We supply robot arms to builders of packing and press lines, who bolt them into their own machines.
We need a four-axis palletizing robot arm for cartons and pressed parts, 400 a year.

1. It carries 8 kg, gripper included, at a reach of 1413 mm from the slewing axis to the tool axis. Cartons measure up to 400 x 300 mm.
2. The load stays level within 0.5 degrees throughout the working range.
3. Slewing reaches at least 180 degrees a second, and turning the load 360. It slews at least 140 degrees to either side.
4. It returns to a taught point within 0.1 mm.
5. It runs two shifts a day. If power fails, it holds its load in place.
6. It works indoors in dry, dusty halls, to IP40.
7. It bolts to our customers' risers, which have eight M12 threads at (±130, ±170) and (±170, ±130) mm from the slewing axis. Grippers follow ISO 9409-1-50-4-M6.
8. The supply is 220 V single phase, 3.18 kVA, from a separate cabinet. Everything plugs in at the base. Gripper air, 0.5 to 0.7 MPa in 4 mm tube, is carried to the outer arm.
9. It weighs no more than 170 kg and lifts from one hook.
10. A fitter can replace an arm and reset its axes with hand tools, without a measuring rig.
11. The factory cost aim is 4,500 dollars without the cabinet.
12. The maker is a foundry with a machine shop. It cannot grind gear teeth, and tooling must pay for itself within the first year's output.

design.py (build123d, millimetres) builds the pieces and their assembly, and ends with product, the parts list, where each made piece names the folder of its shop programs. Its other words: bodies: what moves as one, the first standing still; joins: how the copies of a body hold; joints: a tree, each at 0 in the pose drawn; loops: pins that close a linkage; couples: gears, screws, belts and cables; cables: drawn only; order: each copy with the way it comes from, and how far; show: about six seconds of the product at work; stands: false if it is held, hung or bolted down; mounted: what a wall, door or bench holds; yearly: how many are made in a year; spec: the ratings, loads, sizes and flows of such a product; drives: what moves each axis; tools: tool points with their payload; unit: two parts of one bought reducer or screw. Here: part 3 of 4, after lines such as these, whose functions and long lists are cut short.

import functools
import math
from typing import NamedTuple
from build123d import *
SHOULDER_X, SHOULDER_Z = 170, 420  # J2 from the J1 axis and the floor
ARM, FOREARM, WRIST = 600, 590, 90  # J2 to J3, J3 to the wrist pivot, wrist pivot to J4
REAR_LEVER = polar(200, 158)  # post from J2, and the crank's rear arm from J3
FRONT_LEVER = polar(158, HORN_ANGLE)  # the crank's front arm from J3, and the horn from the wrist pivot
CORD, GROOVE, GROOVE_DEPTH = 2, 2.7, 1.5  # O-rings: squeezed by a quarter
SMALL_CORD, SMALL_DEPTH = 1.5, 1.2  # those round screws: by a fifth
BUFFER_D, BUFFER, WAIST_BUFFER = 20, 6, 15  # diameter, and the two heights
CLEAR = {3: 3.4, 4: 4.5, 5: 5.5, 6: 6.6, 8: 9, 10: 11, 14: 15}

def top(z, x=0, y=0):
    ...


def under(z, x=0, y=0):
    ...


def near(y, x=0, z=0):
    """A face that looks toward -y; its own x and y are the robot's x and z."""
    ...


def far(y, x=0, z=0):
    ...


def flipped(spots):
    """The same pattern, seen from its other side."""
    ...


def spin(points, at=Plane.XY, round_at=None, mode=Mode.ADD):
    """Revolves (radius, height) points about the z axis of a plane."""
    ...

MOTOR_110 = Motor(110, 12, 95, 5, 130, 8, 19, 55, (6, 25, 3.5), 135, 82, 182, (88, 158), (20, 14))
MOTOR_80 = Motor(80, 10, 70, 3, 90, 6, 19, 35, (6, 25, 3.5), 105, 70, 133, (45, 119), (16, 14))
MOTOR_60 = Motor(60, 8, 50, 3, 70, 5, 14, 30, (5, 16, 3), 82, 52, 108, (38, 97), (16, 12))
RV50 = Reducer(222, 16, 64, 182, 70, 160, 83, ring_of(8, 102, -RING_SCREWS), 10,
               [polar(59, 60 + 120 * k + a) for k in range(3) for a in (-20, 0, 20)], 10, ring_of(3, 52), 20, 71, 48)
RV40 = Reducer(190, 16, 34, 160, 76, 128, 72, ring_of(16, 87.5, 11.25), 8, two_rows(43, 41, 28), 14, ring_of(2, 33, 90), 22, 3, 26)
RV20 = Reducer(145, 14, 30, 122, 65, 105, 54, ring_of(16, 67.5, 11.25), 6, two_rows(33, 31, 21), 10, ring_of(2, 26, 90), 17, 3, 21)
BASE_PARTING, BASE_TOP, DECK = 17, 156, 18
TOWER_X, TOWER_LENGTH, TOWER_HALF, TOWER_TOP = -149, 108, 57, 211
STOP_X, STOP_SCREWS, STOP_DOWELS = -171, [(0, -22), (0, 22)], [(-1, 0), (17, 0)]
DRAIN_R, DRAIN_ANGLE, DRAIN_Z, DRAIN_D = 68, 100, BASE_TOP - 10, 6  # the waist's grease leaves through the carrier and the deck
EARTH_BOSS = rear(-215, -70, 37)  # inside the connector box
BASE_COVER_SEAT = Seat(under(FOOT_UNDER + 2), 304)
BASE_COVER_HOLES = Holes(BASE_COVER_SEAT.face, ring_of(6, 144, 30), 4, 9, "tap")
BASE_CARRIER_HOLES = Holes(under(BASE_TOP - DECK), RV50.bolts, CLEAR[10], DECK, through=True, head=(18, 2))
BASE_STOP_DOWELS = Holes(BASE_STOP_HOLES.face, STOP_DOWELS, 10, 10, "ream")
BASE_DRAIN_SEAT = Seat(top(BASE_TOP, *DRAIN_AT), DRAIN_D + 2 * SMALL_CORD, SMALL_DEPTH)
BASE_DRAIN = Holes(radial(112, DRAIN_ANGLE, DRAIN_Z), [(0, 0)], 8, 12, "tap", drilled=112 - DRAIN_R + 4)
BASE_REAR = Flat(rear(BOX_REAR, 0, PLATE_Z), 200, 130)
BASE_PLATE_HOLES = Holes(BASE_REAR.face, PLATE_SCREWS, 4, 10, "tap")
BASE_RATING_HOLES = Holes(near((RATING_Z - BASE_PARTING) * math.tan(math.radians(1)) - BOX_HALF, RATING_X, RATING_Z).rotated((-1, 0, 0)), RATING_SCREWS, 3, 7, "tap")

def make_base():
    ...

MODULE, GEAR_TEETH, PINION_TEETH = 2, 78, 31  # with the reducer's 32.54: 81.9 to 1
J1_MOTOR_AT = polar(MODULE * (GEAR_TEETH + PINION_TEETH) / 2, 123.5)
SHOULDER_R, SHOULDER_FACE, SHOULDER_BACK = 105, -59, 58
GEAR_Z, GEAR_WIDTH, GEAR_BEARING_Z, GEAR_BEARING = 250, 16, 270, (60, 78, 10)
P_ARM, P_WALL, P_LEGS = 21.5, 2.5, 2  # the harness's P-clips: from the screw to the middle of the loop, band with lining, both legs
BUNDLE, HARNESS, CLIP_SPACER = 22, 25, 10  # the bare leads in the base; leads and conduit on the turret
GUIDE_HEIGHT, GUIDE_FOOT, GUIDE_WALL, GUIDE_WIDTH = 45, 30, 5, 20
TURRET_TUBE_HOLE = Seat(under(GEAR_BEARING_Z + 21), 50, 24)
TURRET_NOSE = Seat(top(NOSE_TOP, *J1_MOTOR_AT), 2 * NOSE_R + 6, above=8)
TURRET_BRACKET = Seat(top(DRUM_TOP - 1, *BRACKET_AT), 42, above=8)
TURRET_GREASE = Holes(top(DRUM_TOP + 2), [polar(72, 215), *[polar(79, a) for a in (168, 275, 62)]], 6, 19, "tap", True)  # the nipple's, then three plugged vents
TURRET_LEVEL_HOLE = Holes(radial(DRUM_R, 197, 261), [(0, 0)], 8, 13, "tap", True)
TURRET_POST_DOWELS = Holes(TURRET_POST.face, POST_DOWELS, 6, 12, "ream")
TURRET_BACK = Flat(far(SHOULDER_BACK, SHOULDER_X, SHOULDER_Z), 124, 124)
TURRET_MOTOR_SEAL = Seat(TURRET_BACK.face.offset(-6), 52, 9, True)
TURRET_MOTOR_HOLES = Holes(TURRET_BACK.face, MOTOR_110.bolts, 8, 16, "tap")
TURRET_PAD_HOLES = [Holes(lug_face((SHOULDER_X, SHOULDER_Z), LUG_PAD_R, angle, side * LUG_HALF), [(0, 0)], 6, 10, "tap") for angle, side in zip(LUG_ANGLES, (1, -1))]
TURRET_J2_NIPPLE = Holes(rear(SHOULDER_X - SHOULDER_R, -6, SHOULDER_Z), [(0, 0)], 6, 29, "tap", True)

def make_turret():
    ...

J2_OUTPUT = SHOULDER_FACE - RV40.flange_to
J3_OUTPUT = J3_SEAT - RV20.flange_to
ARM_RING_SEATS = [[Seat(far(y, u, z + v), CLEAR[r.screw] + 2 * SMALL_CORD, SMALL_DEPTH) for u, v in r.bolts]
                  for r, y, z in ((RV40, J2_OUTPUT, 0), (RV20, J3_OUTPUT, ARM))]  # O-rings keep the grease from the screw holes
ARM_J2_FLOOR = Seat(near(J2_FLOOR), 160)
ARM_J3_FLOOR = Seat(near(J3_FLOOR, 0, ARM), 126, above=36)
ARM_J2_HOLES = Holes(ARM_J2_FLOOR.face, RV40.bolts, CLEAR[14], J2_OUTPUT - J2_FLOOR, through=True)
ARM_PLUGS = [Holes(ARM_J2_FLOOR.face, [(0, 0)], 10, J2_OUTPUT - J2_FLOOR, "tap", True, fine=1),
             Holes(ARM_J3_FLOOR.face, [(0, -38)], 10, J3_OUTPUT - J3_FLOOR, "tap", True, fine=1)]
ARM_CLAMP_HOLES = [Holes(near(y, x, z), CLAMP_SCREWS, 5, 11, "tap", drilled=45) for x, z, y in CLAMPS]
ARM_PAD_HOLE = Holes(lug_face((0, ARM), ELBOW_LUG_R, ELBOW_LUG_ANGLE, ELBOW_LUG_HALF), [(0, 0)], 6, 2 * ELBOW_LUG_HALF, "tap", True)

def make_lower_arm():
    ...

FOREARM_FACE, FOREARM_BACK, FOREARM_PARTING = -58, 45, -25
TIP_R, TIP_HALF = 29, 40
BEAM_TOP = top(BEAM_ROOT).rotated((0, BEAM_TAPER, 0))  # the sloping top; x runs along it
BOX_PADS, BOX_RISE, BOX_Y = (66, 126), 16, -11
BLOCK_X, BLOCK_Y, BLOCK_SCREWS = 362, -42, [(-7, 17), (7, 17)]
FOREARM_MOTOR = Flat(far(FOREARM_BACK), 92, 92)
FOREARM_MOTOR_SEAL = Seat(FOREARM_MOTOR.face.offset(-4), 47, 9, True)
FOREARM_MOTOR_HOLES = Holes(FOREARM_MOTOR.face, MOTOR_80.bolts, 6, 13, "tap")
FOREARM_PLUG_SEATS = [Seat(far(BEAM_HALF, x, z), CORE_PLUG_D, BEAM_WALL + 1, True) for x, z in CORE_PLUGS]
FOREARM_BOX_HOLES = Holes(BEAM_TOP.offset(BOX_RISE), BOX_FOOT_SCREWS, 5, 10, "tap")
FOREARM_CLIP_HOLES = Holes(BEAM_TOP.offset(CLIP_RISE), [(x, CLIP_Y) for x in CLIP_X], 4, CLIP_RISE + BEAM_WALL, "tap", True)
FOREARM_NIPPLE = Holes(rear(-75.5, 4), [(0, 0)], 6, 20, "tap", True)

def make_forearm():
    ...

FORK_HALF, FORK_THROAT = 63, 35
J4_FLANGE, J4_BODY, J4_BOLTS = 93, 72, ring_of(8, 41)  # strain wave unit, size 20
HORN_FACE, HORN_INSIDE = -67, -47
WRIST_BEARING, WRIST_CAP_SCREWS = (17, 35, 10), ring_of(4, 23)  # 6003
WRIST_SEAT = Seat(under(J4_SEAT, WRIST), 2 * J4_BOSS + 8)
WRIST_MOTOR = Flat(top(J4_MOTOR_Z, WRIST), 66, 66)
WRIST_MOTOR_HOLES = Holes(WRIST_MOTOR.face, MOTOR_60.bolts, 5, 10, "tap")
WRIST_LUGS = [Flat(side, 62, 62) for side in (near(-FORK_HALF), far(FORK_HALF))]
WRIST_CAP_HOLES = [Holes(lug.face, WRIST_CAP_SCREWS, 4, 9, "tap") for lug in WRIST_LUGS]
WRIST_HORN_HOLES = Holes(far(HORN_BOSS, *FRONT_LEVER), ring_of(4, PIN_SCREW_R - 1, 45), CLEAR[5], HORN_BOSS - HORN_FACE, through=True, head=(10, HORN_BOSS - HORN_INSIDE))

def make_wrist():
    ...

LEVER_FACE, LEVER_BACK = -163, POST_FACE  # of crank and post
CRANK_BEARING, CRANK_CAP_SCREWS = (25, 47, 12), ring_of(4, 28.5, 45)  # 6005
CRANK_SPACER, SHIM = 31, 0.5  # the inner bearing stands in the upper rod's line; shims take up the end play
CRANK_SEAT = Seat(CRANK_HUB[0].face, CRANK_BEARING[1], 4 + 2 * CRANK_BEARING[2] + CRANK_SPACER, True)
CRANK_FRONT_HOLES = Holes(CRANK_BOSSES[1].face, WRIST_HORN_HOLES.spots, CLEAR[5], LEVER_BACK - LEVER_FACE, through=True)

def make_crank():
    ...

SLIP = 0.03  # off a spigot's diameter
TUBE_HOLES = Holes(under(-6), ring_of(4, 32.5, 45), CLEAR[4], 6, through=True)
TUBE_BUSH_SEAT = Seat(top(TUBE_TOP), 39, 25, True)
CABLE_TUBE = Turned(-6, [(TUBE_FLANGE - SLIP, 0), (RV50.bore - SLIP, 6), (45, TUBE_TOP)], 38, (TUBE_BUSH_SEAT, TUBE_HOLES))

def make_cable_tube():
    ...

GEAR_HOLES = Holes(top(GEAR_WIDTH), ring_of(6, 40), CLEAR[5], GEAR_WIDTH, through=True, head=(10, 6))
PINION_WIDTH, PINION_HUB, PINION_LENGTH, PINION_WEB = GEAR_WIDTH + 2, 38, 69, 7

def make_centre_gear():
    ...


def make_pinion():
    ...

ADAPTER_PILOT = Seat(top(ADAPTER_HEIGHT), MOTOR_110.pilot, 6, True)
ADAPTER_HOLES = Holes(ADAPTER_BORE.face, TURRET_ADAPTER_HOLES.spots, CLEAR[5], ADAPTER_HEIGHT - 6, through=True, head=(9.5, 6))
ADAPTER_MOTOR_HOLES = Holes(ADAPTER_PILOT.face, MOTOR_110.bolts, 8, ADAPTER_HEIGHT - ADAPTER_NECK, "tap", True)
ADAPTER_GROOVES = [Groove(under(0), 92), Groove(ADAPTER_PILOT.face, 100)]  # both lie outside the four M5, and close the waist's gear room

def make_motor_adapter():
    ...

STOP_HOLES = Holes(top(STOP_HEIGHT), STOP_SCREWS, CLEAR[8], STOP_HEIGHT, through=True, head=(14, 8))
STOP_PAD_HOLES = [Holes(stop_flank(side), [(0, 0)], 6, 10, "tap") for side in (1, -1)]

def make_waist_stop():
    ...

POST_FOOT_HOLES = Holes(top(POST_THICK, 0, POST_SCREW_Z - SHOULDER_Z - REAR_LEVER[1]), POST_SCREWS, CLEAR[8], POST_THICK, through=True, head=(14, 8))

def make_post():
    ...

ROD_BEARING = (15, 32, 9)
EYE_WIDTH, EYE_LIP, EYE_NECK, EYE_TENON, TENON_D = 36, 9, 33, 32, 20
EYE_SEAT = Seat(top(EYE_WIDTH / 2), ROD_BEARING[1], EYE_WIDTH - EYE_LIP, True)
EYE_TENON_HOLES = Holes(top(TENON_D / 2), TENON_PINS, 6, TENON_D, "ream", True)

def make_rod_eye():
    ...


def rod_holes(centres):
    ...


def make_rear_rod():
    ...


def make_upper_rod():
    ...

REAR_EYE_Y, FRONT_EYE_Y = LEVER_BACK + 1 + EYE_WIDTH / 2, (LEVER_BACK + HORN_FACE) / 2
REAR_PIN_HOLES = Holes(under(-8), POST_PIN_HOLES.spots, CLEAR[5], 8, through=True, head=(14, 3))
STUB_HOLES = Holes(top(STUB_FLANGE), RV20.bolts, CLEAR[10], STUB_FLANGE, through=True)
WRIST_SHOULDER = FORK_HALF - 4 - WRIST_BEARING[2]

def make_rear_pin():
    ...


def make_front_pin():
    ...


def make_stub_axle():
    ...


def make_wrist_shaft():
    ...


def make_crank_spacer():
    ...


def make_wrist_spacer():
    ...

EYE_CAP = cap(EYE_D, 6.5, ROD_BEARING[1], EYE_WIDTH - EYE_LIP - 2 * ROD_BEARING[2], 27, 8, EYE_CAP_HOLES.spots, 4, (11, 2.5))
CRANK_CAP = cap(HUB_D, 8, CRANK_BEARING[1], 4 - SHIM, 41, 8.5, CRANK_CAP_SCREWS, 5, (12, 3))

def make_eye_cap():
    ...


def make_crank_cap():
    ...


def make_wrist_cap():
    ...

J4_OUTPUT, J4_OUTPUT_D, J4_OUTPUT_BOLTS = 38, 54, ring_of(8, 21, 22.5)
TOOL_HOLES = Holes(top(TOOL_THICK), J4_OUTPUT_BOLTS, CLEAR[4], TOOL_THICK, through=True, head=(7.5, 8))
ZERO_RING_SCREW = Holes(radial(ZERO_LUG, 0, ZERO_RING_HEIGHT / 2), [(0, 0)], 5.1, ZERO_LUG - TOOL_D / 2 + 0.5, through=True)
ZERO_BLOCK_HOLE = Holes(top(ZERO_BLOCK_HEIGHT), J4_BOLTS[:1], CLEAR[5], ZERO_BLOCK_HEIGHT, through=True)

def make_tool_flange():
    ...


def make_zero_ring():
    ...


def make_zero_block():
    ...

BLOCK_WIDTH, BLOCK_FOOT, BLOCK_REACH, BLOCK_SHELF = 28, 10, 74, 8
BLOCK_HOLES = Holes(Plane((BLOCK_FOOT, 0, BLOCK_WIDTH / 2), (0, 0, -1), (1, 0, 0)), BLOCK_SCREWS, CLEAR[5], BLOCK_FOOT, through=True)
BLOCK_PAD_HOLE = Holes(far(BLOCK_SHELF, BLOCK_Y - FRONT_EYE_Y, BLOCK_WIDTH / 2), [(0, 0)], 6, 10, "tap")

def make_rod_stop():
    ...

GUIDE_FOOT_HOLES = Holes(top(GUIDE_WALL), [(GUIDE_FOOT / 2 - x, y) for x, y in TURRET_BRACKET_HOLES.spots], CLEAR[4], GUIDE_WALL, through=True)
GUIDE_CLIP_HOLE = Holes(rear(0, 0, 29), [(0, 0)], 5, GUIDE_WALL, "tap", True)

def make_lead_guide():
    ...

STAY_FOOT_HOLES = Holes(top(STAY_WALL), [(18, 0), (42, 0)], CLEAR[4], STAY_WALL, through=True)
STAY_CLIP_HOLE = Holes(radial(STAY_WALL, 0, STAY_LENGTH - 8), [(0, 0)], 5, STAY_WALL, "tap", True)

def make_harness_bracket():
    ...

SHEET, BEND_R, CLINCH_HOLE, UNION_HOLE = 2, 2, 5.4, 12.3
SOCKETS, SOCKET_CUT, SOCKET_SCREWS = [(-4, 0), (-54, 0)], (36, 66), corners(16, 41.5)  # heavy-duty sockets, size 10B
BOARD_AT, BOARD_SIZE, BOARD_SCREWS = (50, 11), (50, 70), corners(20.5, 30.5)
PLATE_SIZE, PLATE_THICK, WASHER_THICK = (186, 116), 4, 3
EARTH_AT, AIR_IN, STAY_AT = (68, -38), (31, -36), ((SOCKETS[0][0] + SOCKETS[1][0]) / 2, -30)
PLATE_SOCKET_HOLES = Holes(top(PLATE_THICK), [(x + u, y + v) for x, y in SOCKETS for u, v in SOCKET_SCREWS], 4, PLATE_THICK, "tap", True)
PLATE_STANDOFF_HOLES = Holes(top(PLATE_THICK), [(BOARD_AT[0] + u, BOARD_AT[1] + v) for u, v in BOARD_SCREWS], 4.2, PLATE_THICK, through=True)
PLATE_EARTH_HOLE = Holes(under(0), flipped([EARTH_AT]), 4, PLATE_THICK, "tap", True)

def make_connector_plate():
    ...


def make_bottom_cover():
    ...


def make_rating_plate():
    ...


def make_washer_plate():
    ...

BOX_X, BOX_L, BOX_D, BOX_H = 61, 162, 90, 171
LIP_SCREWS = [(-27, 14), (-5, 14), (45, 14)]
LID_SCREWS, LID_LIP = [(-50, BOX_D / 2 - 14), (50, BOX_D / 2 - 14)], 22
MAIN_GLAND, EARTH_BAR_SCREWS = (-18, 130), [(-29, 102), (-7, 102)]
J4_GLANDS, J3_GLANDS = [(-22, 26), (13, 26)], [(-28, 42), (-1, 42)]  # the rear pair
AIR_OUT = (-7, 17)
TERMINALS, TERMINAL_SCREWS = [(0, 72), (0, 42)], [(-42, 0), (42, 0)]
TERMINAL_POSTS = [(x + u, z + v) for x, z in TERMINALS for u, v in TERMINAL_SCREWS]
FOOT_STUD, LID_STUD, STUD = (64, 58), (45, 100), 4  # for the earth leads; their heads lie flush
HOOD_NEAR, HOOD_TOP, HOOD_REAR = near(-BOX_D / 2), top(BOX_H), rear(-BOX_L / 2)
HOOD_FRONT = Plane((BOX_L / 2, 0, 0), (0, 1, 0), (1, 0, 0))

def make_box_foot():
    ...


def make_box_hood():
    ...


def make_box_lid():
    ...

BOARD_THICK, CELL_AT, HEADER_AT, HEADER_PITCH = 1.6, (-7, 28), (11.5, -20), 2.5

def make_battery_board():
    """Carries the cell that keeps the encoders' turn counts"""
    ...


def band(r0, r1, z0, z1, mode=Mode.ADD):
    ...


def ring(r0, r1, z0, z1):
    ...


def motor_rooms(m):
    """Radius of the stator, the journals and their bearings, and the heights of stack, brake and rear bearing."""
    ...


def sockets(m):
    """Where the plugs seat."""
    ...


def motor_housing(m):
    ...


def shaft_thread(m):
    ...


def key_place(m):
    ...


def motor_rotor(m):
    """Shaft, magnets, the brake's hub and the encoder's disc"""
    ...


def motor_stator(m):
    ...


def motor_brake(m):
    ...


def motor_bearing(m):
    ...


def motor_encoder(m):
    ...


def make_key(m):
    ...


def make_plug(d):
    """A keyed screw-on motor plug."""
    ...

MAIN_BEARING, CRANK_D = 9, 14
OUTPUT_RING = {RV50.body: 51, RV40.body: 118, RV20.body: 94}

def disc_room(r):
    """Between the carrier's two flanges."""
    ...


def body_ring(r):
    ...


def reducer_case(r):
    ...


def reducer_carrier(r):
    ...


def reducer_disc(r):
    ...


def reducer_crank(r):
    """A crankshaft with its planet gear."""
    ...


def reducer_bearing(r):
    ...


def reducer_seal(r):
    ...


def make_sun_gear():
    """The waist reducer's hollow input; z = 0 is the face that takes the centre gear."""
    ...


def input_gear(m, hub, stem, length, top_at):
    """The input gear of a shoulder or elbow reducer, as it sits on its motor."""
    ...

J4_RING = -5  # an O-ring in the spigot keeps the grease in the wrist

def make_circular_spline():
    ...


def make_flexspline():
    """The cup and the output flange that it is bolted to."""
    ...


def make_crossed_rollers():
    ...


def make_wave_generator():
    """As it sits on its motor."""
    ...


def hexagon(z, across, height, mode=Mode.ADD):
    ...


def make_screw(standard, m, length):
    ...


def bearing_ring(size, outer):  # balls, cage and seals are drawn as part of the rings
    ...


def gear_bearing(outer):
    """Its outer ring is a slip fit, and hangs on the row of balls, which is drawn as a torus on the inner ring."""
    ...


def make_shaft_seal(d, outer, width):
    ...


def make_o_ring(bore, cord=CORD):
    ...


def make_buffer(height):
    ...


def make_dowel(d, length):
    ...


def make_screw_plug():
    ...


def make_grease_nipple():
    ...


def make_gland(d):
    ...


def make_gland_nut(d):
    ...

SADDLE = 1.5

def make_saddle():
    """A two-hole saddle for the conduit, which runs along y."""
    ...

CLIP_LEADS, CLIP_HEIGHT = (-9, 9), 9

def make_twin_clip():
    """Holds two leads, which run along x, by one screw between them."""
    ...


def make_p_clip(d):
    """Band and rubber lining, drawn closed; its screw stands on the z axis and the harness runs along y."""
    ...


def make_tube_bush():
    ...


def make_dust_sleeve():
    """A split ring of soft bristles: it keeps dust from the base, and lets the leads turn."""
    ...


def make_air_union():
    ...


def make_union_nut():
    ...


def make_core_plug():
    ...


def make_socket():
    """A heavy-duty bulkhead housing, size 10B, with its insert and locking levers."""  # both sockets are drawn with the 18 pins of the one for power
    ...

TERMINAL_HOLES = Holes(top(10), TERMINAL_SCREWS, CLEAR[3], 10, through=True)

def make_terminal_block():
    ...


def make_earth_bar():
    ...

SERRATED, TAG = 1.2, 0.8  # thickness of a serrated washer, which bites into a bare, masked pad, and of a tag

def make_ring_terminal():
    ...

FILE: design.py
def make_earth_stud():
    with BuildPart() as stud:
        spin([(0, 0), (STUD / 2, 0), (STUD / 2, 9.5), (STUD / 2 - 0.5, 10), (0, 10)])
    return stud.part


def make_earth_nut():
    with BuildPart() as nut:
        hexagon(0, 7, 3.2)
        band(0, STUD / 2, 0, 3.2, Mode.SUBTRACT)
    return nut.part


def make_clinch_nut():
    with BuildPart() as nut:
        spin([(2, -0.9), (CLINCH_HOLE / 2, -0.9), (CLINCH_HOLE / 2, 0), (3.95, 0), (3.95, 2), (2, 2)])
    return nut.part


STANDOFF = 10


def make_standoff():
    return ring(1.5, PLATE_STANDOFF_HOLES.d / 2, 0, STANDOFF)


# ---------------------------------------------------------------- where things stand
ELBOW_Z = SHOULDER_Z + ARM
J2, J3, PIVOT = Pos(SHOULDER_X, 0, SHOULDER_Z), Pos(SHOULDER_X, 0, ELBOW_Z), Pos(SHOULDER_X + FOREARM, 0, ELBOW_Z)
UNIT_1, UNIT_2, UNIT_3 = under(BASE_TOP).location, J2 * near(J2_OUTPUT).location, J3 * near(J3_OUTPUT).location
UNIT_4 = PIVOT * WRIST_SEAT.face.location
ADAPTER = TURRET_NOSE.face.location
MOTOR_1, MOTOR_2 = ADAPTER * ADAPTER_PILOT.face.location, TURRET_BACK.face.location
MOTOR_3, MOTOR_4 = J3 * FOREARM_MOTOR.face.location * Rot(0, 0, -90), PIVOT * WRIST_MOTOR.face.location
MESH = math.degrees(math.atan2(J1_MOTOR_AT[1], J1_MOTOR_AT[0]))
CENTRE_GEAR = Pos(0, 0, GEAR_Z) * Rot(0, 0, MESH + 180 / GEAR_TEETH)
ROTOR_1 = MOTOR_1 * Rot(0, 0, MESH + 180)
PINION_AT = Pos(*J1_MOTOR_AT, GEAR_Z) * Rot(0, 0, MESH + 180)
TUBE, STOP = Pos(0, 0, BASE_TOP), Pos(STOP_X, 0, TOWER_TOP)
GUIDE = TURRET_BRACKET.face.location * Pos(GUIDE_FOOT / 2, 0, 0) * Rot(0, 0, 180)
PLATE, BOTTOM = BASE_REAR.face.location, BASE_COVER_SEAT.face.location
BOARD = PLATE * Pos(*BOARD_AT, PLATE_THICK - STANDOFF) * Rot(0, 180, 0)
STAY = PLATE * Plane((*STAY_AT, 0), (0, 1, 0), (0, 0, -1)).location
POST = J2 * near(LEVER_BACK, *REAR_LEVER).location
REAR_PINS = [joint * near(LEVER_FACE, *REAR_LEVER).location * Rot(0, 0, turn) * Rot(180, 0, 0) for joint, turn in ((J2, 0), (J3, 45))]
FRONT_PINS = [J3 * far(LEVER_BACK, *FRONT_LEVER).location, PIVOT * near(HORN_FACE, *FRONT_LEVER).location]
REAR_ROD = J2 * far(REAR_EYE_Y, *REAR_LEVER).location * Rot(0, 0, -90)
UPPER_ROD = J3 * far(FRONT_EYE_Y, *FRONT_LEVER).location
EYES = [REAR_ROD, REAR_ROD * Pos(ARM, 0, 0) * Rot(0, 0, 180), UPPER_ROD, UPPER_ROD * Pos(FOREARM, 0, 0) * Rot(0, 180, 0)]
EYE_BEARINGS = [eye * Pos(0, 0, EYE_LIP - EYE_WIDTH / 2 + k * ROD_BEARING[2]) for eye in EYES for k in (0, 1)]
EYE_WASHERS = [eye * Pos(0, 0, EYE_LIP - EYE_WIDTH / 2 + 2 * ROD_BEARING[2]) for eye in EYES]
EYE_CAPS = [eye * EYE_SEAT.face.location for eye in EYES]

STUB, HUB = J2 * ARM_J3_FLOOR.face.location, J3 * CRANK_SEAT.face.location
HUB_BEARINGS = [HUB * Pos(0, 0, k * (CRANK_BEARING[2] + CRANK_SPACER) - CRANK_SEAT.depth) for k in (0, 1)]
HUB_SPACER, HUB_WASHER = [place * Pos(0, 0, CRANK_BEARING[2]) for place in HUB_BEARINGS]
WRIST_CAPS = [PIVOT * lug.face.location for lug in WRIST_LUGS]
WRIST_BEARINGS = [place * Pos(0, 0, WRIST_SHOULDER - FORK_HALF) for place in WRIST_CAPS]
WRIST_SPACERS = [place * Pos(0, 0, TIP_HALF - FORK_HALF) for place in WRIST_CAPS]
WRIST_WASHERS = [place * Pos(0, 0, WRIST_BEARING[2]) for place in WRIST_BEARINGS]
TOOL = UNIT_4 * Pos(0, 0, J4_OUTPUT)
ZERO_RING, ZERO_BLOCK = TOOL, UNIT_4 * Pos(0, 0, 8)
ROD_STOP = J3 * Plane((BLOCK_X + BLOCK_WIDTH / 2, BLOCK_Y, 0), (0, -1, 0), (-1, 0, 0)).location
ELBOW_BOX = J3 * BEAM_TOP.location * Pos(BOX_X, BOX_Y, BOX_RISE)
SADDLES = [J2 * holes.face.location for holes in ARM_CLAMP_HOLES]
CLIPS = [J3 * place for place in FOREARM_CLIP_HOLES.places()]
WASHER_PLATES = [J2 * ARM_J2_FLOOR.face.location * Rot(0, 0, turn) for turn in (0, 180)]
SOCKET_AT = [PLATE * Pos(*spot, PLATE_THICK) for spot in SOCKETS]


def on(frame, face, spots, lift=0):
    return [frame * face.location * Pos(*spot, lift) for spot in spots]


def seats(frame, holes, lift=0):
    """Where screws bear: on the face or in its counterbores, or lift above it."""
    return [frame * place for place in holes.places(lift - (holes.head[1] if holes.head else 0))]


HERE = Location()
TERMINAL_AT = on(ELBOW_BOX, far(SHEET - BOX_D / 2), flipped(TERMINALS), STANDOFF)
EARTH_BAR = on(ELBOW_BOX, HOOD_NEAR, [(MAIN_GLAND[0], EARTH_BAR_SCREWS[0][1])], -SHEET - SERRATED)[0] * Rot(0, 180, 0)
EARTH_POINTS = [PLATE * PLATE_EARTH_HOLE.places()[0] * Rot(0, 0, 180), EARTH_BOSS.location * Rot(0, 0, 180),  # connector plate, base, box foot, box lid
                ELBOW_BOX * far(2 * SHEET - BOX_D / 2, *FOOT_STUD).location * Rot(0, 0, -90), ELBOW_BOX * near(BOX_D / 2 - SHEET, *LID_STUD).location * Rot(0, 0, 90)]
EARTH_TAGS = [place * Pos(0, 0, SERRATED) for place in EARTH_POINTS]
EARTH_TOPS = [place * Pos(0, 0, TAG) for place in EARTH_TAGS]
STANDOFFS = [place * Rot(180, 0, 0) for place in seats(PLATE, PLATE_STANDOFF_HOLES) + on(ELBOW_BOX, near(SHEET - BOX_D / 2), TERMINAL_POSTS)]
SMALL_GLANDS = on(ELBOW_BOX, HOOD_FRONT, J4_GLANDS) + on(ELBOW_BOX, HOOD_REAR, J3_GLANDS)
BIG_GLAND = on(ELBOW_BOX, HOOD_NEAR, [MAIN_GLAND])[0]
BEHIND = Pos(0, 0, -SHEET) * Rot(180, 0, 0)  # on the other side of a sheet
CLINCH_NUTS = [place * BEHIND for place in on(ELBOW_BOX, near(SHEET - BOX_D / 2), LIP_SCREWS) + on(ELBOW_BOX, far(BOX_D / 2 - SHEET), flipped(LIP_SCREWS)) + on(ELBOW_BOX, top(BOX_H - SHEET), LID_SCREWS)]
EARTH_WASHERS = EARTH_POINTS + [place * BEHIND for place in on(ELBOW_BOX, HOOD_NEAR, EARTH_BAR_SCREWS)]
WAIST_BUFFERS = [seats(STOP, hole)[0] for hole in STOP_PAD_HOLES]
BUFFERS = [*[seats(HERE, hole)[0] for hole in TURRET_PAD_HOLES], *seats(ROD_STOP, BLOCK_PAD_HOLE), *seats(J2, ARM_PAD_HOLE), *seats(J2, ARM_PAD_HOLE.from_behind())]
DOWEL, ROD_DOWEL = 20, 28  # lengths; those of the stop and the post are shut in between two blind holes
ROD_DOWELS = on(REAR_ROD, top(-ROD_DOWEL / 2), rod_holes(ARM).spots) + on(UPPER_ROD, top(-ROD_DOWEL / 2), rod_holes(FOREARM).spots)
UNIONS = on(PLATE, top(PLATE_THICK), [AIR_IN]) + on(ELBOW_BOX, HOOD_REAR, [AIR_OUT])
UNION_NUTS = [UNIONS[0] * under(-PLATE_THICK).location, UNIONS[1] * BEHIND]
SPACER_AT = seats(GUIDE, GUIDE_CLIP_HOLE)[0]
P_CLIPS = [*seats(STAY, STAY_CLIP_HOLE), SPACER_AT * Pos(0, 0, CLIP_SPACER)]
SCREW_RINGS = [[J2 * seat.face.offset(SMALL_CORD / 2 - SMALL_DEPTH).location for seat in hub] for hub in ARM_RING_SEATS]
PLUG_RINGS = seats(J2, ARM_PLUGS[0]) + seats(J2, ARM_PLUGS[1])
GEAR_RINGS = seats(MOTOR_2, shaft_thread(MOTOR_110), 8) + seats(MOTOR_3, shaft_thread(MOTOR_80), 8)
NIPPLES = seats(HERE, TURRET_GREASE, -1)[:1] + seats(HERE, TURRET_J2_NIPPLE) + seats(J3, FOREARM_NIPPLE)  # their taper threads seal
PLUGS = {name: [frame * face.location for face in sockets(m)] for name, frame, m in (("J1", MOTOR_1, MOTOR_110), ("J2", MOTOR_2, MOTOR_110), ("J3", MOTOR_3, MOTOR_80), ("J4", MOTOR_4, MOTOR_60))}

# Cap screws are class 12.9 and button heads 10.9, in zinc flake. All but the earth screws go in with medium threadlocker, and the plugs with thread sealant
CAP, BUTTON, SET = "ISO4762", "ISO7380", "ISO4026"
SCREWS = {  # name: standard, thread, length, body, places
    "J1 carrier screw": (CAP, 10, 35, "base", seats(HERE, BASE_CARRIER_HOLES)),
    "Tube screw": (CAP, 4, 12, "base", seats(TUBE, TUBE_HOLES)),
    "Waist stop screw": (CAP, 8, 30, "base", seats(STOP, STOP_HOLES)),
    "Bottom screw": (BUTTON, 4, 8, "base", seats(HERE, BASE_COVER_HOLES, SHEET)),
    "Plate screw": (CAP, 4, 10, "base", seats(HERE, BASE_PLATE_HOLES, PLATE_THICK)),
    "Socket screw": (CAP, 4, 8, "base", seats(PLATE, PLATE_SOCKET_HOLES, 4)),
    "Earth screw": (BUTTON, 4, 6, "base", EARTH_TOPS[:1]),
    "Base earth screw": (BUTTON, 4, 8, "base", EARTH_TOPS[1:2]),
    "Bracket screw": (CAP, 4, 10, "base", seats(STAY, STAY_FOOT_HOLES)),
    "Drain plug": (SET, 8, 8, "base", seats(HERE, BASE_DRAIN, -1.5)),
    "Base clip screw": (CAP, 5, 10, "base", [P_CLIPS[0] * Pos(0, 0, P_LEGS + 1)]),
    "Board screw": (CAP, 3, 6, "base", on(BOARD, top(BOARD_THICK), BOARD_SCREWS)),
    "Rating screw": (BUTTON, 3, 6, "base", seats(HERE, BASE_RATING_HOLES, 1)),
    "Gear screw": (CAP, 5, 20, "centre gear", seats(CENTRE_GEAR, GEAR_HOLES)),
    "Pinion screw": (CAP, 6, 20, "J1 rotor", seats(ROTOR_1, shaft_thread(MOTOR_110), PINION_WEB)),
    "J1 case screw": (CAP, 10, 65, "turret", on(UNIT_1, top(-RV50.flange_from), RV50.case_bolts)),
    "Adapter screw": (CAP, 5, 25, "turret", seats(ADAPTER, ADAPTER_HOLES)),
    "J1 motor screw": (CAP, 8, 25, "turret", seats(ADAPTER, ADAPTER_MOTOR_HOLES, MOTOR_110.flange)),
    "Outlet plug": (SET, 6, 8, "turret", seats(HERE, TURRET_GREASE, -3)[1:]),
    "Level plug": (SET, 8, 8, "turret", seats(HERE, TURRET_LEVEL_HOLE, -2.5)),
    "Guide screw": (CAP, 4, 10, "turret", seats(GUIDE, GUIDE_FOOT_HOLES)),
    "Guide clip screw": (CAP, 5, 18, "turret", [P_CLIPS[1] * Pos(0, 0, P_LEGS + 1)]),
    "J2 case screw": (CAP, 8, 35, "turret", on(UNIT_2, top(-RV40.flange_from), RV40.case_bolts)),
    "J2 motor screw": (CAP, 8, 25, "turret", seats(HERE, TURRET_MOTOR_HOLES, MOTOR_110.flange)),
    "Post screw": (CAP, 8, 25, "turret", seats(POST, POST_FOOT_HOLES)),
    "Post pin screw": (BUTTON, 5, 20, "turret", seats(REAR_PINS[0], REAR_PIN_HOLES)),
    "Post pin end screw": (BUTTON, 6, 12, "turret", [EYE_WASHERS[0] * Pos(0, 0, 1.6)]),
    "J2 gear screw": (CAP, 6, 20, "J2 rotor", [GEAR_RINGS[0] * Pos(0, 0, 1)]),
    "J2 output screw": (CAP, 14, 45, "lower arm", seats(J2, ARM_J2_HOLES, WASHER_THICK)),
    "J3 output screw": (CAP, 10, 40, "lower arm", seats(STUB, STUB_HOLES)),
    "Stub end screw": (BUTTON, 10, 20, "lower arm", [HUB_WASHER * Pos(0, 0, 2.5)]),
    "Saddle screw": (BUTTON, 5, 10, "lower arm", [place for holes in ARM_CLAMP_HOLES for place in seats(J2, holes, SADDLE)]),
    "J3 gear screw": (CAP, 6, 20, "J3 rotor", [GEAR_RINGS[1] * Pos(0, 0, 1)]),
    "J3 case screw": (CAP, 6, 30, "forearm", on(UNIT_3, top(-RV20.flange_from), RV20.case_bolts)),
    "J3 motor screw": (CAP, 6, 20, "forearm", seats(J3, FOREARM_MOTOR_HOLES, MOTOR_80.flange)),
    "Rod stop screw": (CAP, 5, 20, "forearm", seats(ROD_STOP, BLOCK_HOLES)),
    "Wrist shaft screw": (CAP, 6, 16, "forearm", [place * Pos(0, 0, 2) for place in WRIST_WASHERS]),
    "Foot screw": (CAP, 5, 10, "forearm", seats(J3, FOREARM_BOX_HOLES, SHEET)),
    "Hood screw": (BUTTON, 4, 6, "forearm", on(ELBOW_BOX, HOOD_NEAR, LIP_SCREWS)),
    "Lid screw": (BUTTON, 4, 6, "forearm", on(ELBOW_BOX, far(BOX_D / 2), flipped(LIP_SCREWS)) + on(ELBOW_BOX, HOOD_TOP, LID_SCREWS)),
    "Earth bar screw": (BUTTON, 4, 8, "forearm", on(ELBOW_BOX, HOOD_NEAR, EARTH_BAR_SCREWS)),
    "Terminal screw": (BUTTON, 3, 16, "forearm", [place for block in TERMINAL_AT for place in seats(block, TERMINAL_HOLES)]),
    "Clip screw": (BUTTON, 4, 12, "forearm", seats(J3, FOREARM_CLIP_HOLES, CLIP_HEIGHT - 4)),
    "Crank cap screw": (BUTTON, 5, 16, "crank", seats(HUB, CRANK_CAP.features[1])),
    "Crank rear screw": (BUTTON, 5, 20, "crank", seats(REAR_PINS[1], REAR_PIN_HOLES)),
    "Crank front screw": (BUTTON, 5, 30, "crank", seats(J3, CRANK_FRONT_HOLES)),
    "Rear pin end screw": (BUTTON, 6, 12, "crank", [EYE_WASHERS[1] * Pos(0, 0, 1.6)]),
    "Front pin end screw": (BUTTON, 6, 12, "crank", [EYE_WASHERS[2] * Pos(0, 0, 1.6)]),
    "Rear cap screw": (BUTTON, 4, 12, "rear rod", [place for lid in EYE_CAPS[:2] for place in seats(lid, EYE_CAP.features[1])]),
    "Upper cap screw": (BUTTON, 4, 12, "upper rod", [place for lid in EYE_CAPS[2:] for place in seats(lid, EYE_CAP.features[1])]),
    "Wrist cap screw": (BUTTON, 4, 12, "wrist", [place for holes in WRIST_CAP_HOLES for place in seats(PIVOT, holes, 6)]),
    "Horn screw": (BUTTON, 5, 30, "wrist", seats(PIVOT, WRIST_HORN_HOLES)),
    "Horn pin end screw": (BUTTON, 6, 12, "wrist", [EYE_WASHERS[3] * Pos(0, 0, 1.6)]),
    "J4 case screw": (CAP, 5, 20, "wrist", on(UNIT_4, top(8), J4_BOLTS[1:])),
    "Zero block screw": (CAP, 5, 40, "wrist", seats(ZERO_BLOCK, ZERO_BLOCK_HOLE)),
    "J4 motor screw": (CAP, 5, 16, "wrist", seats(PIVOT, WRIST_MOTOR_HOLES, MOTOR_60.flange)),
    "Wave generator screw": (CAP, 5, 16, "J4 rotor", seats(MOTOR_4, shaft_thread(MOTOR_60), 4)),
    "Tool flange screw": (CAP, 4, 16, "flange", seats(TOOL, TOOL_HOLES)),
    "Zero ring screw": (CAP, 5, 25, "flange", seats(ZERO_RING, ZERO_RING_SCREW)),
}


def screws(name):
    standard, m, length, _, places = SCREWS[name]
    return [place * make_screw(standard, m, length) for place in places]


def copies(piece, places):
    return [place * piece for place in places]


def motor_bearings(frame, m):
    return [frame, frame * Pos(0, 0, motor_rooms(m)[5])]


def main_bearings(frame, r):
    return [frame * Pos(0, 0, z) for z in (-r.flange_from - MAIN_BEARING, 2 - r.length)]


def discs(frame, r):
    low, high = disc_room(r)
    return [frame * Pos(0, 0, z + 0.5) for z in (low, (low + high) / 2)]


def cranks(frame, r):
    return [frame * Pos(*spot) for spot in r.cranks]


if __name__ == "__main__":
    big = {part: part(MOTOR_110) for part in (motor_housing, motor_stator, motor_brake, motor_encoder, motor_bearing, motor_rotor)}
    assembly = Compound(children=[
        HERE * make_base(),  # Base-1
        BOTTOM * make_bottom_cover(),  # Bottom cover-1
        PLATE * make_connector_plate(),  # Connector plate-1
        *copies(make_socket(), SOCKET_AT[:1]),  # Power socket
        *copies(make_socket(), SOCKET_AT[1:]),  # Signal socket
        *copies(make_standoff(), STANDOFFS),  # Standoff
        BOARD * make_battery_board(),  # Battery board-1
        *copies(ring(2.15, 4, 0, SERRATED), EARTH_WASHERS),  # Earth washer
        *copies(make_ring_terminal(), EARTH_TAGS),  # Earth tag
        *copies(make_earth_stud(), [place * Pos(0, 0, -SHEET) for place in EARTH_POINTS[2:]]),  # Earth stud
        *copies(make_earth_nut(), EARTH_TOPS[2:]),  # Earth nut
        *copies(make_air_union(), UNIONS),  # Air union
        *copies(make_union_nut(), UNION_NUTS),  # Air union nut
        STAY * make_harness_bracket(),  # Harness bracket-1
        SPACER_AT * ring(2.65, 5, 0, CLIP_SPACER),  # Short spacer-1
        P_CLIPS[0] * make_p_clip(BUNDLE),  # Base clip-1
        P_CLIPS[1] * make_p_clip(HARNESS),  # Harness clip-1
        *copies(ring(2.65, 5, 0, 1), [clip * Pos(0, 0, P_LEGS) for clip in P_CLIPS]),  # Clip washer
        BASE_RATING_HOLES.face.location * make_rating_plate(),  # Rating plate-1
        STOP * make_waist_stop(),  # Waist stop-1
        *copies(make_dowel(BASE_STOP_DOWELS.d, DOWEL), BASE_STOP_DOWELS.places(-BASE_STOP_DOWELS.depth)),  # Stop dowel
        *copies(make_buffer(WAIST_BUFFER), WAIST_BUFFERS),  # Waist buffer
        *copies(make_buffer(BUFFER), BUFFERS),  # Buffer
        BASE_DRAIN_SEAT.face.offset(SMALL_CORD / 2 - SMALL_DEPTH).location * make_o_ring(DRAIN_D, SMALL_CORD),  # Drain O-ring-1
        TUBE * make_cable_tube(),  # Cable tube-1
        TUBE * TUBE_BUSH_SEAT.face.location * make_tube_bush(),  # Tube bush-1
        TUBE * Pos(0, 0, CABLE_TUBE.start) * make_dust_sleeve(),  # Dust sleeve-1
        UNIT_1 * reducer_case(RV50),  # J1 reducer case-1
        UNIT_1 * reducer_carrier(RV50),  # J1 reducer carrier-1
        UNIT_1 * reducer_seal(RV50),  # J1 reducer seal-1
        *copies(reducer_bearing(RV50), main_bearings(UNIT_1, RV50)),  # J1 main bearing
        *copies(reducer_disc(RV50), discs(UNIT_1, RV50)),  # J1 cycloid disc
        *copies(reducer_crank(RV50), cranks(UNIT_1, RV50)),  # J1 crankshaft
        UNIT_1 * Pos(0, 0, 2 - RV50.length) * ring(28 + SLIP, 35, 0, 8),  # J1 sun bearing-1
        CENTRE_GEAR * make_sun_gear(),  # J1 sun gear-1
        CENTRE_GEAR * make_centre_gear(),  # Centre gear-1
        Pos(0, 0, GEAR_BEARING_Z) * gear_bearing(False),  # Gear bearing inner-1
        Pos(0, 0, GEAR_BEARING_Z) * gear_bearing(True),  # Gear bearing outer-1
        TURRET_TUBE_HOLE.face.location * make_shaft_seal(45, 62, 8),  # Tube seal-1
        UNIT_1 * Pos(0, 0, body_ring(RV50)) * make_o_ring(RV50.body - 2 * GROOVE_DEPTH),  # J1 case O-ring-1
        UNIT_1 * Pos(0, 0, CORD / 2 - GROOVE_DEPTH) * make_o_ring(OUTPUT_RING[RV50.body]),  # Tube O-ring-1
        HERE * make_turret(),  # Turret-1
        ADAPTER * make_motor_adapter(),  # Motor adapter-1
        ADAPTER * ADAPTER_GROOVES[0].place * make_o_ring(ADAPTER_GROOVES[0].bore),  # Adapter O-ring-1
        ADAPTER * ADAPTER_GROOVES[1].place * make_o_ring(ADAPTER_GROOVES[1].bore),  # J1 motor O-ring-1
        PINION_AT * make_pinion(),  # Pinion-1
        GUIDE * make_lead_guide(),  # Lead guide-1
        *copies(make_grease_nipple(), NIPPLES),  # Grease nipple
        *copies(big[motor_housing], [MOTOR_1, MOTOR_2]),  # Motor 110 housing
        *copies(big[motor_stator], [MOTOR_1, MOTOR_2]),  # Motor 110 stator
        *copies(big[motor_brake], [MOTOR_1, MOTOR_2]),  # Motor 110 brake
        *copies(big[motor_encoder], [MOTOR_1, MOTOR_2]),  # Motor 110 encoder
        *copies(big[motor_bearing], motor_bearings(MOTOR_1, MOTOR_110) + motor_bearings(MOTOR_2, MOTOR_110)),  # Motor 110 bearing
        *copies(big[motor_rotor], [ROTOR_1, MOTOR_2]),  # Motor 110 rotor
        *copies(make_key(MOTOR_110), [frame * key_place(m).location for frame, m in ((ROTOR_1, MOTOR_110), (MOTOR_2, MOTOR_110), (MOTOR_3, MOTOR_80))]),  # Key 6
        *copies(make_plug(20), [PLUGS["J1"][0], PLUGS["J2"][0]]),  # Plug M20
        *copies(make_plug(16), [PLUGS["J3"][0], PLUGS["J4"][0]]),  # Plug M16
        *copies(make_plug(14), [PLUGS[joint][1] for joint in ("J1", "J2", "J3")]),  # Plug M14
        PLUGS["J4"][1] * make_plug(12),  # Plug M12-1
        UNIT_2 * reducer_case(RV40),  # J2 reducer case-1
        UNIT_2 * reducer_carrier(RV40),  # J2 reducer carrier-1
        UNIT_2 * reducer_seal(RV40),  # J2 reducer seal-1
        *copies(reducer_bearing(RV40), main_bearings(UNIT_2, RV40)),  # J2 main bearing
        *copies(reducer_disc(RV40), discs(UNIT_2, RV40)),  # J2 cycloid disc
        *copies(reducer_crank(RV40), cranks(UNIT_2, RV40)),  # J2 crankshaft
        MOTOR_2 * input_gear(MOTOR_110, 35, 21, SHOULDER_BACK - J2_OUTPUT - 2, -6.5),  # J2 input gear-1
        TURRET_MOTOR_SEAL.face.location * Pos(0, 0, -2) * Rot(180, 0, 0) * make_shaft_seal(35, 52, 7),  # J2 input seal-1
        UNIT_2 * Pos(0, 0, body_ring(RV40)) * make_o_ring(RV40.body - 2 * GROOVE_DEPTH),  # J2 case O-ring-1
        UNIT_2 * Pos(0, 0, CORD / 2 - GROOVE_DEPTH) * make_o_ring(OUTPUT_RING[RV40.body]),  # J2 output O-ring-1
        POST * make_post(),  # Post-1
        *copies(make_dowel(TURRET_POST_DOWELS.d, DOWEL), TURRET_POST_DOWELS.places(-TURRET_POST_DOWELS.depth)),  # Post dowel
        J2 * make_lower_arm(),  # Lower arm-1
        *copies(make_washer_plate(), WASHER_PLATES),  # Washer plate
        *copies(make_o_ring(CLEAR[RV40.screw], SMALL_CORD), SCREW_RINGS[0]),  # J2 screw O-ring
        *copies(make_o_ring(CLEAR[RV20.screw], SMALL_CORD), SCREW_RINGS[1]),  # J3 screw O-ring
        *copies(ring(5.1, 7, 0, 1), PLUG_RINGS),  # Sealing ring 10
        *copies(make_screw_plug(), [place * Pos(0, 0, 1) for place in PLUG_RINGS]),  # Grease plug
        *copies(ring(3.1, 5, 0, 1), GEAR_RINGS),  # Sealing ring 6
        *copies(make_saddle(), SADDLES),  # Conduit saddle
        STUB * make_stub_axle(),  # Stub axle-1
        UNIT_3 * reducer_case(RV20),  # J3 reducer case-1
        UNIT_3 * reducer_carrier(RV20),  # J3 reducer carrier-1
        UNIT_3 * reducer_seal(RV20),  # J3 reducer seal-1
        *copies(reducer_bearing(RV20), main_bearings(UNIT_3, RV20)),  # J3 main bearing
        *copies(reducer_disc(RV20), discs(UNIT_3, RV20)),  # J3 cycloid disc
        *copies(reducer_crank(RV20), cranks(UNIT_3, RV20)),  # J3 crankshaft
        MOTOR_3 * input_gear(MOTOR_80, 30, 17, FOREARM_BACK - J3_OUTPUT - 2, -4),  # J3 input gear-1
        J3 * FOREARM_MOTOR_SEAL.face.location * Pos(0, 0, -2) * Rot(180, 0, 0) * make_shaft_seal(30, 47, 7),  # J3 input seal-1
        UNIT_3 * Pos(0, 0, body_ring(RV20)) * make_o_ring(RV20.body - 2 * GROOVE_DEPTH),  # J3 case O-ring-1
        UNIT_3 * Pos(0, 0, CORD / 2 - GROOVE_DEPTH) * make_o_ring(OUTPUT_RING[RV20.body]),  # J3 output O-ring-1
        MOTOR_3 * motor_housing(MOTOR_80),  # Motor 80 housing-1
        MOTOR_3 * motor_stator(MOTOR_80),  # Motor 80 stator-1
        MOTOR_3 * motor_brake(MOTOR_80),  # Motor 80 brake-1
        MOTOR_3 * motor_encoder(MOTOR_80),  # Motor 80 encoder-1
        *copies(motor_bearing(MOTOR_80), motor_bearings(MOTOR_3, MOTOR_80)),  # Motor 80 bearing
        MOTOR_3 * motor_rotor(MOTOR_80),  # Motor 80 rotor-1
        J3 * make_forearm(),  # Forearm-1
        *copies(make_core_plug(), [J3 * seat.face.location for seat in FOREARM_PLUG_SEATS]),  # Core plug
        ROD_STOP * make_rod_stop(),  # Rod stop-1
        *copies(make_twin_clip(), CLIPS),  # Lead clip
        ELBOW_BOX * make_box_foot(),  # Box foot-1
        ELBOW_BOX * make_box_hood(),  # Box hood-1

        ELBOW_BOX * make_box_lid(),  # Box lid-1
        *copies(make_clinch_nut(), CLINCH_NUTS),  # Clinch nut
        BIG_GLAND * make_gland(25),  # Conduit gland-1
        BIG_GLAND * BEHIND * make_gland_nut(25),  # Conduit gland nut-1
        *copies(make_gland(16), SMALL_GLANDS),  # Lead gland
        *copies(make_gland_nut(16), [place * BEHIND for place in SMALL_GLANDS]),  # Lead gland nut
        *copies(make_terminal_block(), TERMINAL_AT),  # Terminal block
        EARTH_BAR * make_earth_bar(),  # Earth bar-1
        J3 * make_crank(),  # Bell crank-1
        *copies(bearing_ring(CRANK_BEARING, False), HUB_BEARINGS),  # Crank bearing inner
        *copies(bearing_ring(CRANK_BEARING, True), HUB_BEARINGS),  # Crank bearing outer
        HUB_SPACER * make_crank_spacer(),  # Crank spacer-1
        HUB_WASHER * ring(5.25, 15, 0, 2.5),  # Stub washer-1
        HUB_WASHER * ring(18.5, 23.5, 0, SHIM),  # Crank shim-1
        HUB * make_crank_cap(),  # Crank cap-1
        *copies(make_rear_pin(), REAR_PINS),  # Rear pin
        *copies(make_front_pin(), FRONT_PINS),  # Front pin
        REAR_ROD * make_rear_rod(),  # Rear rod-1
        UPPER_ROD * make_upper_rod(),  # Upper rod-1
        *copies(make_rod_eye(), EYES),  # Rod eye
        *copies(make_dowel(EYE_TENON_HOLES.d, ROD_DOWEL), ROD_DOWELS),  # Rod dowel
        *copies(bearing_ring(ROD_BEARING, False), EYE_BEARINGS),  # Rod bearing inner
        *copies(bearing_ring(ROD_BEARING, True), EYE_BEARINGS),  # Rod bearing outer
        *copies(ring(3.2, 9, 0, 1.6), EYE_WASHERS),  # Pin washer
        *copies(make_eye_cap(), EYE_CAPS),  # Eye cap
        PIVOT * near(0).location * make_wrist_shaft(),  # Wrist shaft-1
        PIVOT * make_wrist(),  # Wrist housing-1
        *copies(bearing_ring(WRIST_BEARING, False), WRIST_BEARINGS),  # Wrist bearing inner
        *copies(bearing_ring(WRIST_BEARING, True), WRIST_BEARINGS),  # Wrist bearing outer
        *copies(make_wrist_spacer(), WRIST_SPACERS),  # Wrist spacer
        *copies(ring(3.3, 11, 0, 2), WRIST_WASHERS),  # Wrist washer
        *copies(ring(12.5, 17.5, 0, SHIM), WRIST_WASHERS),  # Wrist shim
        *copies(make_wrist_cap(), WRIST_CAPS),  # Wrist cap
        MOTOR_4 * motor_housing(MOTOR_60),  # Motor 60 housing-1
        MOTOR_4 * motor_stator(MOTOR_60),  # Motor 60 stator-1
        MOTOR_4 * motor_brake(MOTOR_60),  # Motor 60 brake-1
        MOTOR_4 * motor_encoder(MOTOR_60),  # Motor 60 encoder-1
        *copies(motor_bearing(MOTOR_60), motor_bearings(MOTOR_4, MOTOR_60)),  # Motor 60 bearing
        MOTOR_4 * motor_rotor(MOTOR_60),  # Motor 60 rotor-1
        MOTOR_4 * key_place(MOTOR_60).location * make_key(MOTOR_60),  # Key 5-1
        MOTOR_4 * make_wave_generator(),  # Wave generator-1
        UNIT_4 * make_circular_spline(),  # Circular spline-1
        UNIT_4 * make_flexspline(),  # Flexspline-1
        UNIT_4 * make_crossed_rollers(),  # J4 output bearing-1
        UNIT_4 * Pos(0, 0, J4_RING) * make_o_ring(J4_BODY - 2 * GROOVE_DEPTH),  # J4 case O-ring-1
        TOOL * make_tool_flange(),  # Tool flange-1
        ZERO_RING * make_zero_ring(),  # Zero ring-1
        ZERO_BLOCK * make_zero_block(),  # Zero block-1
        *screws("J1 carrier screw"),  # J1 carrier screw
        *screws("Tube screw"),  # Tube screw
        *screws("Waist stop screw"),  # Waist stop screw
        *screws("Bottom screw"),  # Bottom screw
        *screws("Plate screw"),  # Plate screw
        *screws("Socket screw"),  # Socket screw
        *screws("Earth screw"),  # Earth screw
        *screws("Base earth screw"),  # Base earth screw
        *screws("Bracket screw"),  # Bracket screw
        *screws("Drain plug"),  # Drain plug
        *screws("Base clip screw"),  # Base clip screw
        *screws("Board screw"),  # Board screw
        *screws("Rating screw"),  # Rating screw
        *screws("Gear screw"),  # Gear screw
        *screws("Pinion screw"),  # Pinion screw
        *screws("J1 case screw"),  # J1 case screw
        *screws("Adapter screw"),  # Adapter screw
        *screws("J1 motor screw"),  # J1 motor screw
        *screws("Outlet plug"),  # Outlet plug
        *screws("Level plug"),  # Level plug
        *screws("Guide screw"),  # Guide screw
        *screws("Guide clip screw"),  # Guide clip screw
        *screws("J2 case screw"),  # J2 case screw
        *screws("J2 motor screw"),  # J2 motor screw
        *screws("Post screw"),  # Post screw
        *screws("Post pin screw"),  # Post pin screw
        *screws("Post pin end screw"),  # Post pin end screw
        *screws("J2 gear screw"),  # J2 gear screw
        *screws("J2 output screw"),  # J2 output screw
        *screws("J3 output screw"),  # J3 output screw
        *screws("Stub end screw"),  # Stub end screw
        *screws("Saddle screw"),  # Saddle screw
        *screws("J3 gear screw"),  # J3 gear screw
        *screws("J3 case screw"),  # J3 case screw
        *screws("J3 motor screw"),  # J3 motor screw
        *screws("Rod stop screw"),  # Rod stop screw
        *screws("Wrist shaft screw"),  # Wrist shaft screw
        *screws("Foot screw"),  # Foot screw
        *screws("Hood screw"),  # Hood screw
        *screws("Lid screw"),  # Lid screw
        *screws("Earth bar screw"),  # Earth bar screw
        *screws("Terminal screw"),  # Terminal screw
        *screws("Clip screw"),  # Clip screw
        *screws("Crank cap screw"),  # Crank cap screw
        *screws("Crank rear screw"),  # Crank rear screw
        *screws("Crank front screw"),  # Crank front screw
        *screws("Rear pin end screw"),  # Rear pin end screw
        *screws("Front pin end screw"),  # Front pin end screw
        *screws("Rear cap screw"),  # Rear cap screw
        *screws("Upper cap screw"),  # Upper cap screw
        *screws("Wrist cap screw"),  # Wrist cap screw
        *screws("Horn screw"),  # Horn screw
        *screws("Horn pin end screw"),  # Horn pin end screw
        *screws("J4 case screw"),  # J4 case screw
        *screws("Zero block screw"),  # Zero block screw
        *screws("J4 motor screw"),  # J4 motor screw
        *screws("Wave generator screw"),  # Wave generator screw
        *screws("Tool flange screw"),  # Tool flange screw
        *screws("Zero ring screw"),  # Zero ring screw
    ])


# ---------------------------------------------------------------- the product
def some(name, *numbers):
    return [f"{name}-{k}" for k in numbers]


def first(*names):
    return [f"{name}-1" for name in names]


def all_screws(name):
    return some(name, *range(1, len(SCREWS[name][4]) + 1))


def motor_parts(frame, k=1):
    """What stands still in a motor."""
    return [f"Motor {frame} {part}-{k}" for part in ("housing", "stator", "brake", "encoder")] + some(f"Motor {frame} bearing", 2 * k - 1, 2 * k)


def case_parts(joint):
    return first(f"{joint} reducer case", f"{joint} reducer seal") + some(f"{joint} main bearing", 1, 2)


def carrier_parts(joint, r):
    return first(f"{joint} reducer carrier") + some(f"{joint} cycloid disc", 1, 2) + some(f"{joint} crankshaft", *range(1, len(r.cranks) + 1))


def eye_parts(k):
    return some("Rod eye", k) + some("Eye cap", k) + some("Rod bearing outer", 2 * k - 1, 2 * k) + some("Rod dowel", 2 * k - 1, 2 * k)


def pin_parts(k):
    return some("Pin washer", k) + some("Rod bearing inner", 2 * k - 1, 2 * k)


SMALL_O_RINGS = some("J2 screw O-ring", *range(1, 7)) + some("J3 screw O-ring", *range(1, 7))
# In the reducers the crankshafts also spin, and the discs orbit; they ride with their carriers here
BODIES = {
    "base": first("Base", "Cable tube", "Tube O-ring", "Tube bush", "Dust sleeve", "J1 sun bearing") + carrier_parts("J1", RV50),
    "turret": first("Turret", "Motor adapter", "Lead guide", "Post", "Rear pin", "Gear bearing outer", "Tube seal", "J1 case O-ring", "J2 case O-ring", "J2 input seal")
    + case_parts("J1") + case_parts("J2") + motor_parts(110, 1) + motor_parts(110, 2) + pin_parts(1)
    + ["Adapter O-ring-1", "J1 motor O-ring-1", "Short spacer-1", "Harness clip-1", "Clip washer-2"]
    + [copy for name in ("Buffer", "Grease nipple", "Plug M20", "Plug M14", "Post dowel") for copy in some(name, 1, 2)],
    "centre gear": first("Centre gear", "J1 sun gear", "Gear bearing inner"),
    "J1 rotor": first("Motor 110 rotor", "Key 6", "Pinion"),
    "J2 rotor": ["Motor 110 rotor-2", "Key 6-2", "J2 input gear-1", "Sealing ring 6-1"],
    "lower arm": first("Lower arm", "Stub axle", "Stub washer", "Crank spacer", "J2 output O-ring", "J3 output O-ring") + carrier_parts("J2", RV40) + carrier_parts("J3", RV20)
    + SMALL_O_RINGS + some("Buffer", 4, 5) + [copy for name in ("Washer plate", "Grease plug", "Sealing ring 10", "Conduit saddle", "Crank bearing inner") for copy in some(name, 1, 2)],
    "J3 rotor": ["Motor 80 rotor-1", "Key 6-3", "J3 input gear-1", "Sealing ring 6-2"],
    "forearm": first("Forearm", "Rod stop", "Box foot", "Box hood", "Box lid", "Conduit gland", "Conduit gland nut", "Earth bar", "Wrist shaft", "J3 input seal", "J3 case O-ring")
    + case_parts("J3") + motor_parts(80) + ["Buffer-3", "Grease nipple-3", "Air union-2", "Air union nut-2", "Plug M16-1", "Plug M14-3"] + some("Core plug", 1, 2, 3) + some("Clinch nut", *range(1, 9))
    + [copy for name in ("Terminal block", "Wrist bearing inner", "Wrist spacer", "Wrist washer", "Earth stud", "Earth nut") for copy in some(name, 1, 2)]
    + some("Standoff", 5, 6, 7, 8) + some("Earth washer", 3, 4, 5, 6) + some("Earth tag", 3, 4) + [copy for name in ("Lead clip", "Lead gland", "Lead gland nut") for copy in some(name, 1, 2, 3, 4)],
    "crank": first("Bell crank", "Crank cap", "Crank shim", "Front pin") + ["Rear pin-2"] + some("Crank bearing outer", 1, 2) + pin_parts(2) + pin_parts(3),
    "rear rod": first("Rear rod") + eye_parts(1) + eye_parts(2),
    "upper rod": first("Upper rod") + eye_parts(3) + eye_parts(4),
    "wrist": first("Wrist housing", "Circular spline", "J4 output bearing", "J4 case O-ring", "Zero block") + ["Front pin-2"] + motor_parts(60) + pin_parts(4)
    + some("Wrist cap", 1, 2) + some("Wrist bearing outer", 1, 2) + some("Wrist shim", 1, 2) + ["Plug M16-2", "Plug M12-1"],
    "J4 rotor": first("Motor 60 rotor", "Key 5", "Wave generator"),
    "flange": first("Tool flange", "Flexspline", "Zero ring"),
}
for screw_name, (*_, body_name, _) in SCREWS.items():
    BODIES[body_name] += all_screws(screw_name)

UP, DOWN, NEAR, FAR, FORWARD, BACK = [0, 0, 1], [0, 0, -1], [0, -1, 0], [0, 1, 0], [1, 0, 0], [-1, 0, 0]


def at(place, *point):
    return [round(v, 2) for v in (place * Pos(*(point or (0, 0, 0)))).position]


def way(place, *direction):
    return [round(v, 5) for v in (place * Pos(*(direction or (0, 0, 1)))).position - place.position]


def put(names, side=None, travel=80, **more):
    return {"put": [names] if isinstance(names, str) else names} | ({"from": side, "travel": travel} if side else {}) | more


def each_way(names, places, travel=40):
    """One step for each direction that these copies come from."""
    steps = {}
    for name, place in zip(names, places):
        steps.setdefault(tuple(way(place)), []).append(name)
    return [put(batch, list(side), travel) for side, batch in steps.items()]


def drive_in(*names):
    return [step for name in names for step in each_way(all_screws(name), SCREWS[name][4], SCREWS[name][2] + 30)]


def group(name, *steps):
    return {"group": name, "steps": list(steps)}


def bearing(name, k, side):
    return put([f"{name} inner-{k}", f"{name} outer-{k}"], side)


def eye_steps(k):
    """The pair of bearings goes into an eye."""
    return [bearing("Rod bearing", n, way(EYES[k - 1])) for n in (2 * k - 1, 2 * k)]


def clip_steps(k, screw, *below):
    return [put(name, way(P_CLIPS[k - 1]), 15) for name in (*below, f"Clip washer-{k}")] + drive_in(screw)


def earth_steps(k):
    """A serrated washer and a tag; on a sheet, its stud and nut too."""
    side, stud = way(EARTH_POINTS[k - 1]), k - 2
    stack = [put(f"Earth washer-{k}", side, 15), put(f"Earth tag-{k}", side, 15)]
    return [put(f"Earth stud-{stud}", [-v for v in side], 15), *stack, put(f"Earth nut-{stud}", side, 15)] if stud > 0 else stack


def rod_steps(k, *sides):
    """Eyes k and k + 1 go into a rod and are dowelled, in a jig that holds their bores."""
    return [put(f"Rod eye-{k}", sides[0], 40), put(f"Rod eye-{k + 1}", sides[1], 40), put(some("Rod dowel", *range(2 * k - 1, 2 * k + 3)), FAR, 35), *eye_steps(k), *eye_steps(k + 1)]


def union_steps(k):
    return [put(f"Air union-{k}", way(UNIONS[k - 1]), 25), put(f"Air union nut-{k}", way(UNION_NUTS[k - 1]), 20)]


def motor_group(name, frame, k, key, rotor, *steps):
    return group(name, put(motor_parts(frame, k) + [f"Motor {frame} rotor-{k}"]), put(key, way(rotor, 1, 0, 0), 20), *steps)


# Once the motors are on, the leads go down the waist with their bare contacts first, so that no plug passes it, and are pushed into the sockets outside the base.
# The turret's P-clip is opened again for them; the gear rooms are greased last
ORDER = [
    put("Base-1"), put(some("Stop dowel", 1, 2), UP, 20), put("Drain O-ring-1", UP, 10), *drive_in("Drain plug"), *earth_steps(2), *drive_in("Base earth screw"),
    group("waist reducer", put(case_parts("J1") + carrier_parts("J1", RV50) + first("J1 sun gear", "J1 sun bearing")), put("Tube O-ring-1", DOWN, 10), put("J1 case O-ring-1", UP, 60),
          put("Cable tube-1", DOWN, 160), *drive_in("Tube screw"), put("Centre gear-1", UP), *drive_in("Gear screw"), bearing("Gear bearing", 1, UP)),
    group("waist", put("Turret-1"), put("Tube seal-1", DOWN, 90), put("@waist reducer", DOWN, 100), *drive_in("J1 case screw")),
    put("@waist", UP), *drive_in("J1 carrier screw"), put("Tube bush-1", UP, 40), put("Dust sleeve-1", DOWN, 20), put("Bottom cover-1", DOWN, 20), *drive_in("Bottom screw"),
    group("waist stop", put("Waist stop-1"), *each_way(some("Waist buffer", 1, 2), WAIST_BUFFERS)), put("@waist stop", UP, 30), *drive_in("Waist stop screw"),
    *each_way(some("Buffer", 1, 2), BUFFERS, 20), *each_way(some("Grease nipple", 1, 2), NIPPLES, 20), *drive_in("Outlet plug", "Level plug"), put(some("Post dowel", 1, 2), NEAR, 20),
    group("lead guide", put("Lead guide-1"), *clip_steps(2, "Guide clip screw", "Short spacer-1", "Harness clip-1")), put("@lead guide", UP, 20), *drive_in("Guide screw"),
    group("adapter", put("Motor adapter-1"), put("Adapter O-ring-1", DOWN, 10), put("J1 motor O-ring-1", UP, 10)), put("@adapter", UP, 20), *drive_in("Adapter screw"),
    group("shoulder reducer", put(case_parts("J2") + carrier_parts("J2", RV40)), put("J2 case O-ring-1", FAR, 50), put("J2 output O-ring-1", NEAR, 10)),
    put("@shoulder reducer", NEAR, 60), *drive_in("J2 case screw"), put("J2 input seal-1", FAR, 30),
    motor_group("J2 drive", 110, 2, "Key 6-2", MOTOR_2, put("J2 input gear-1", NEAR, 60), put("Sealing ring 6-1", NEAR, 100), *drive_in("J2 gear screw")),
    put("@J2 drive", FAR, 160), *drive_in("J2 motor screw"),
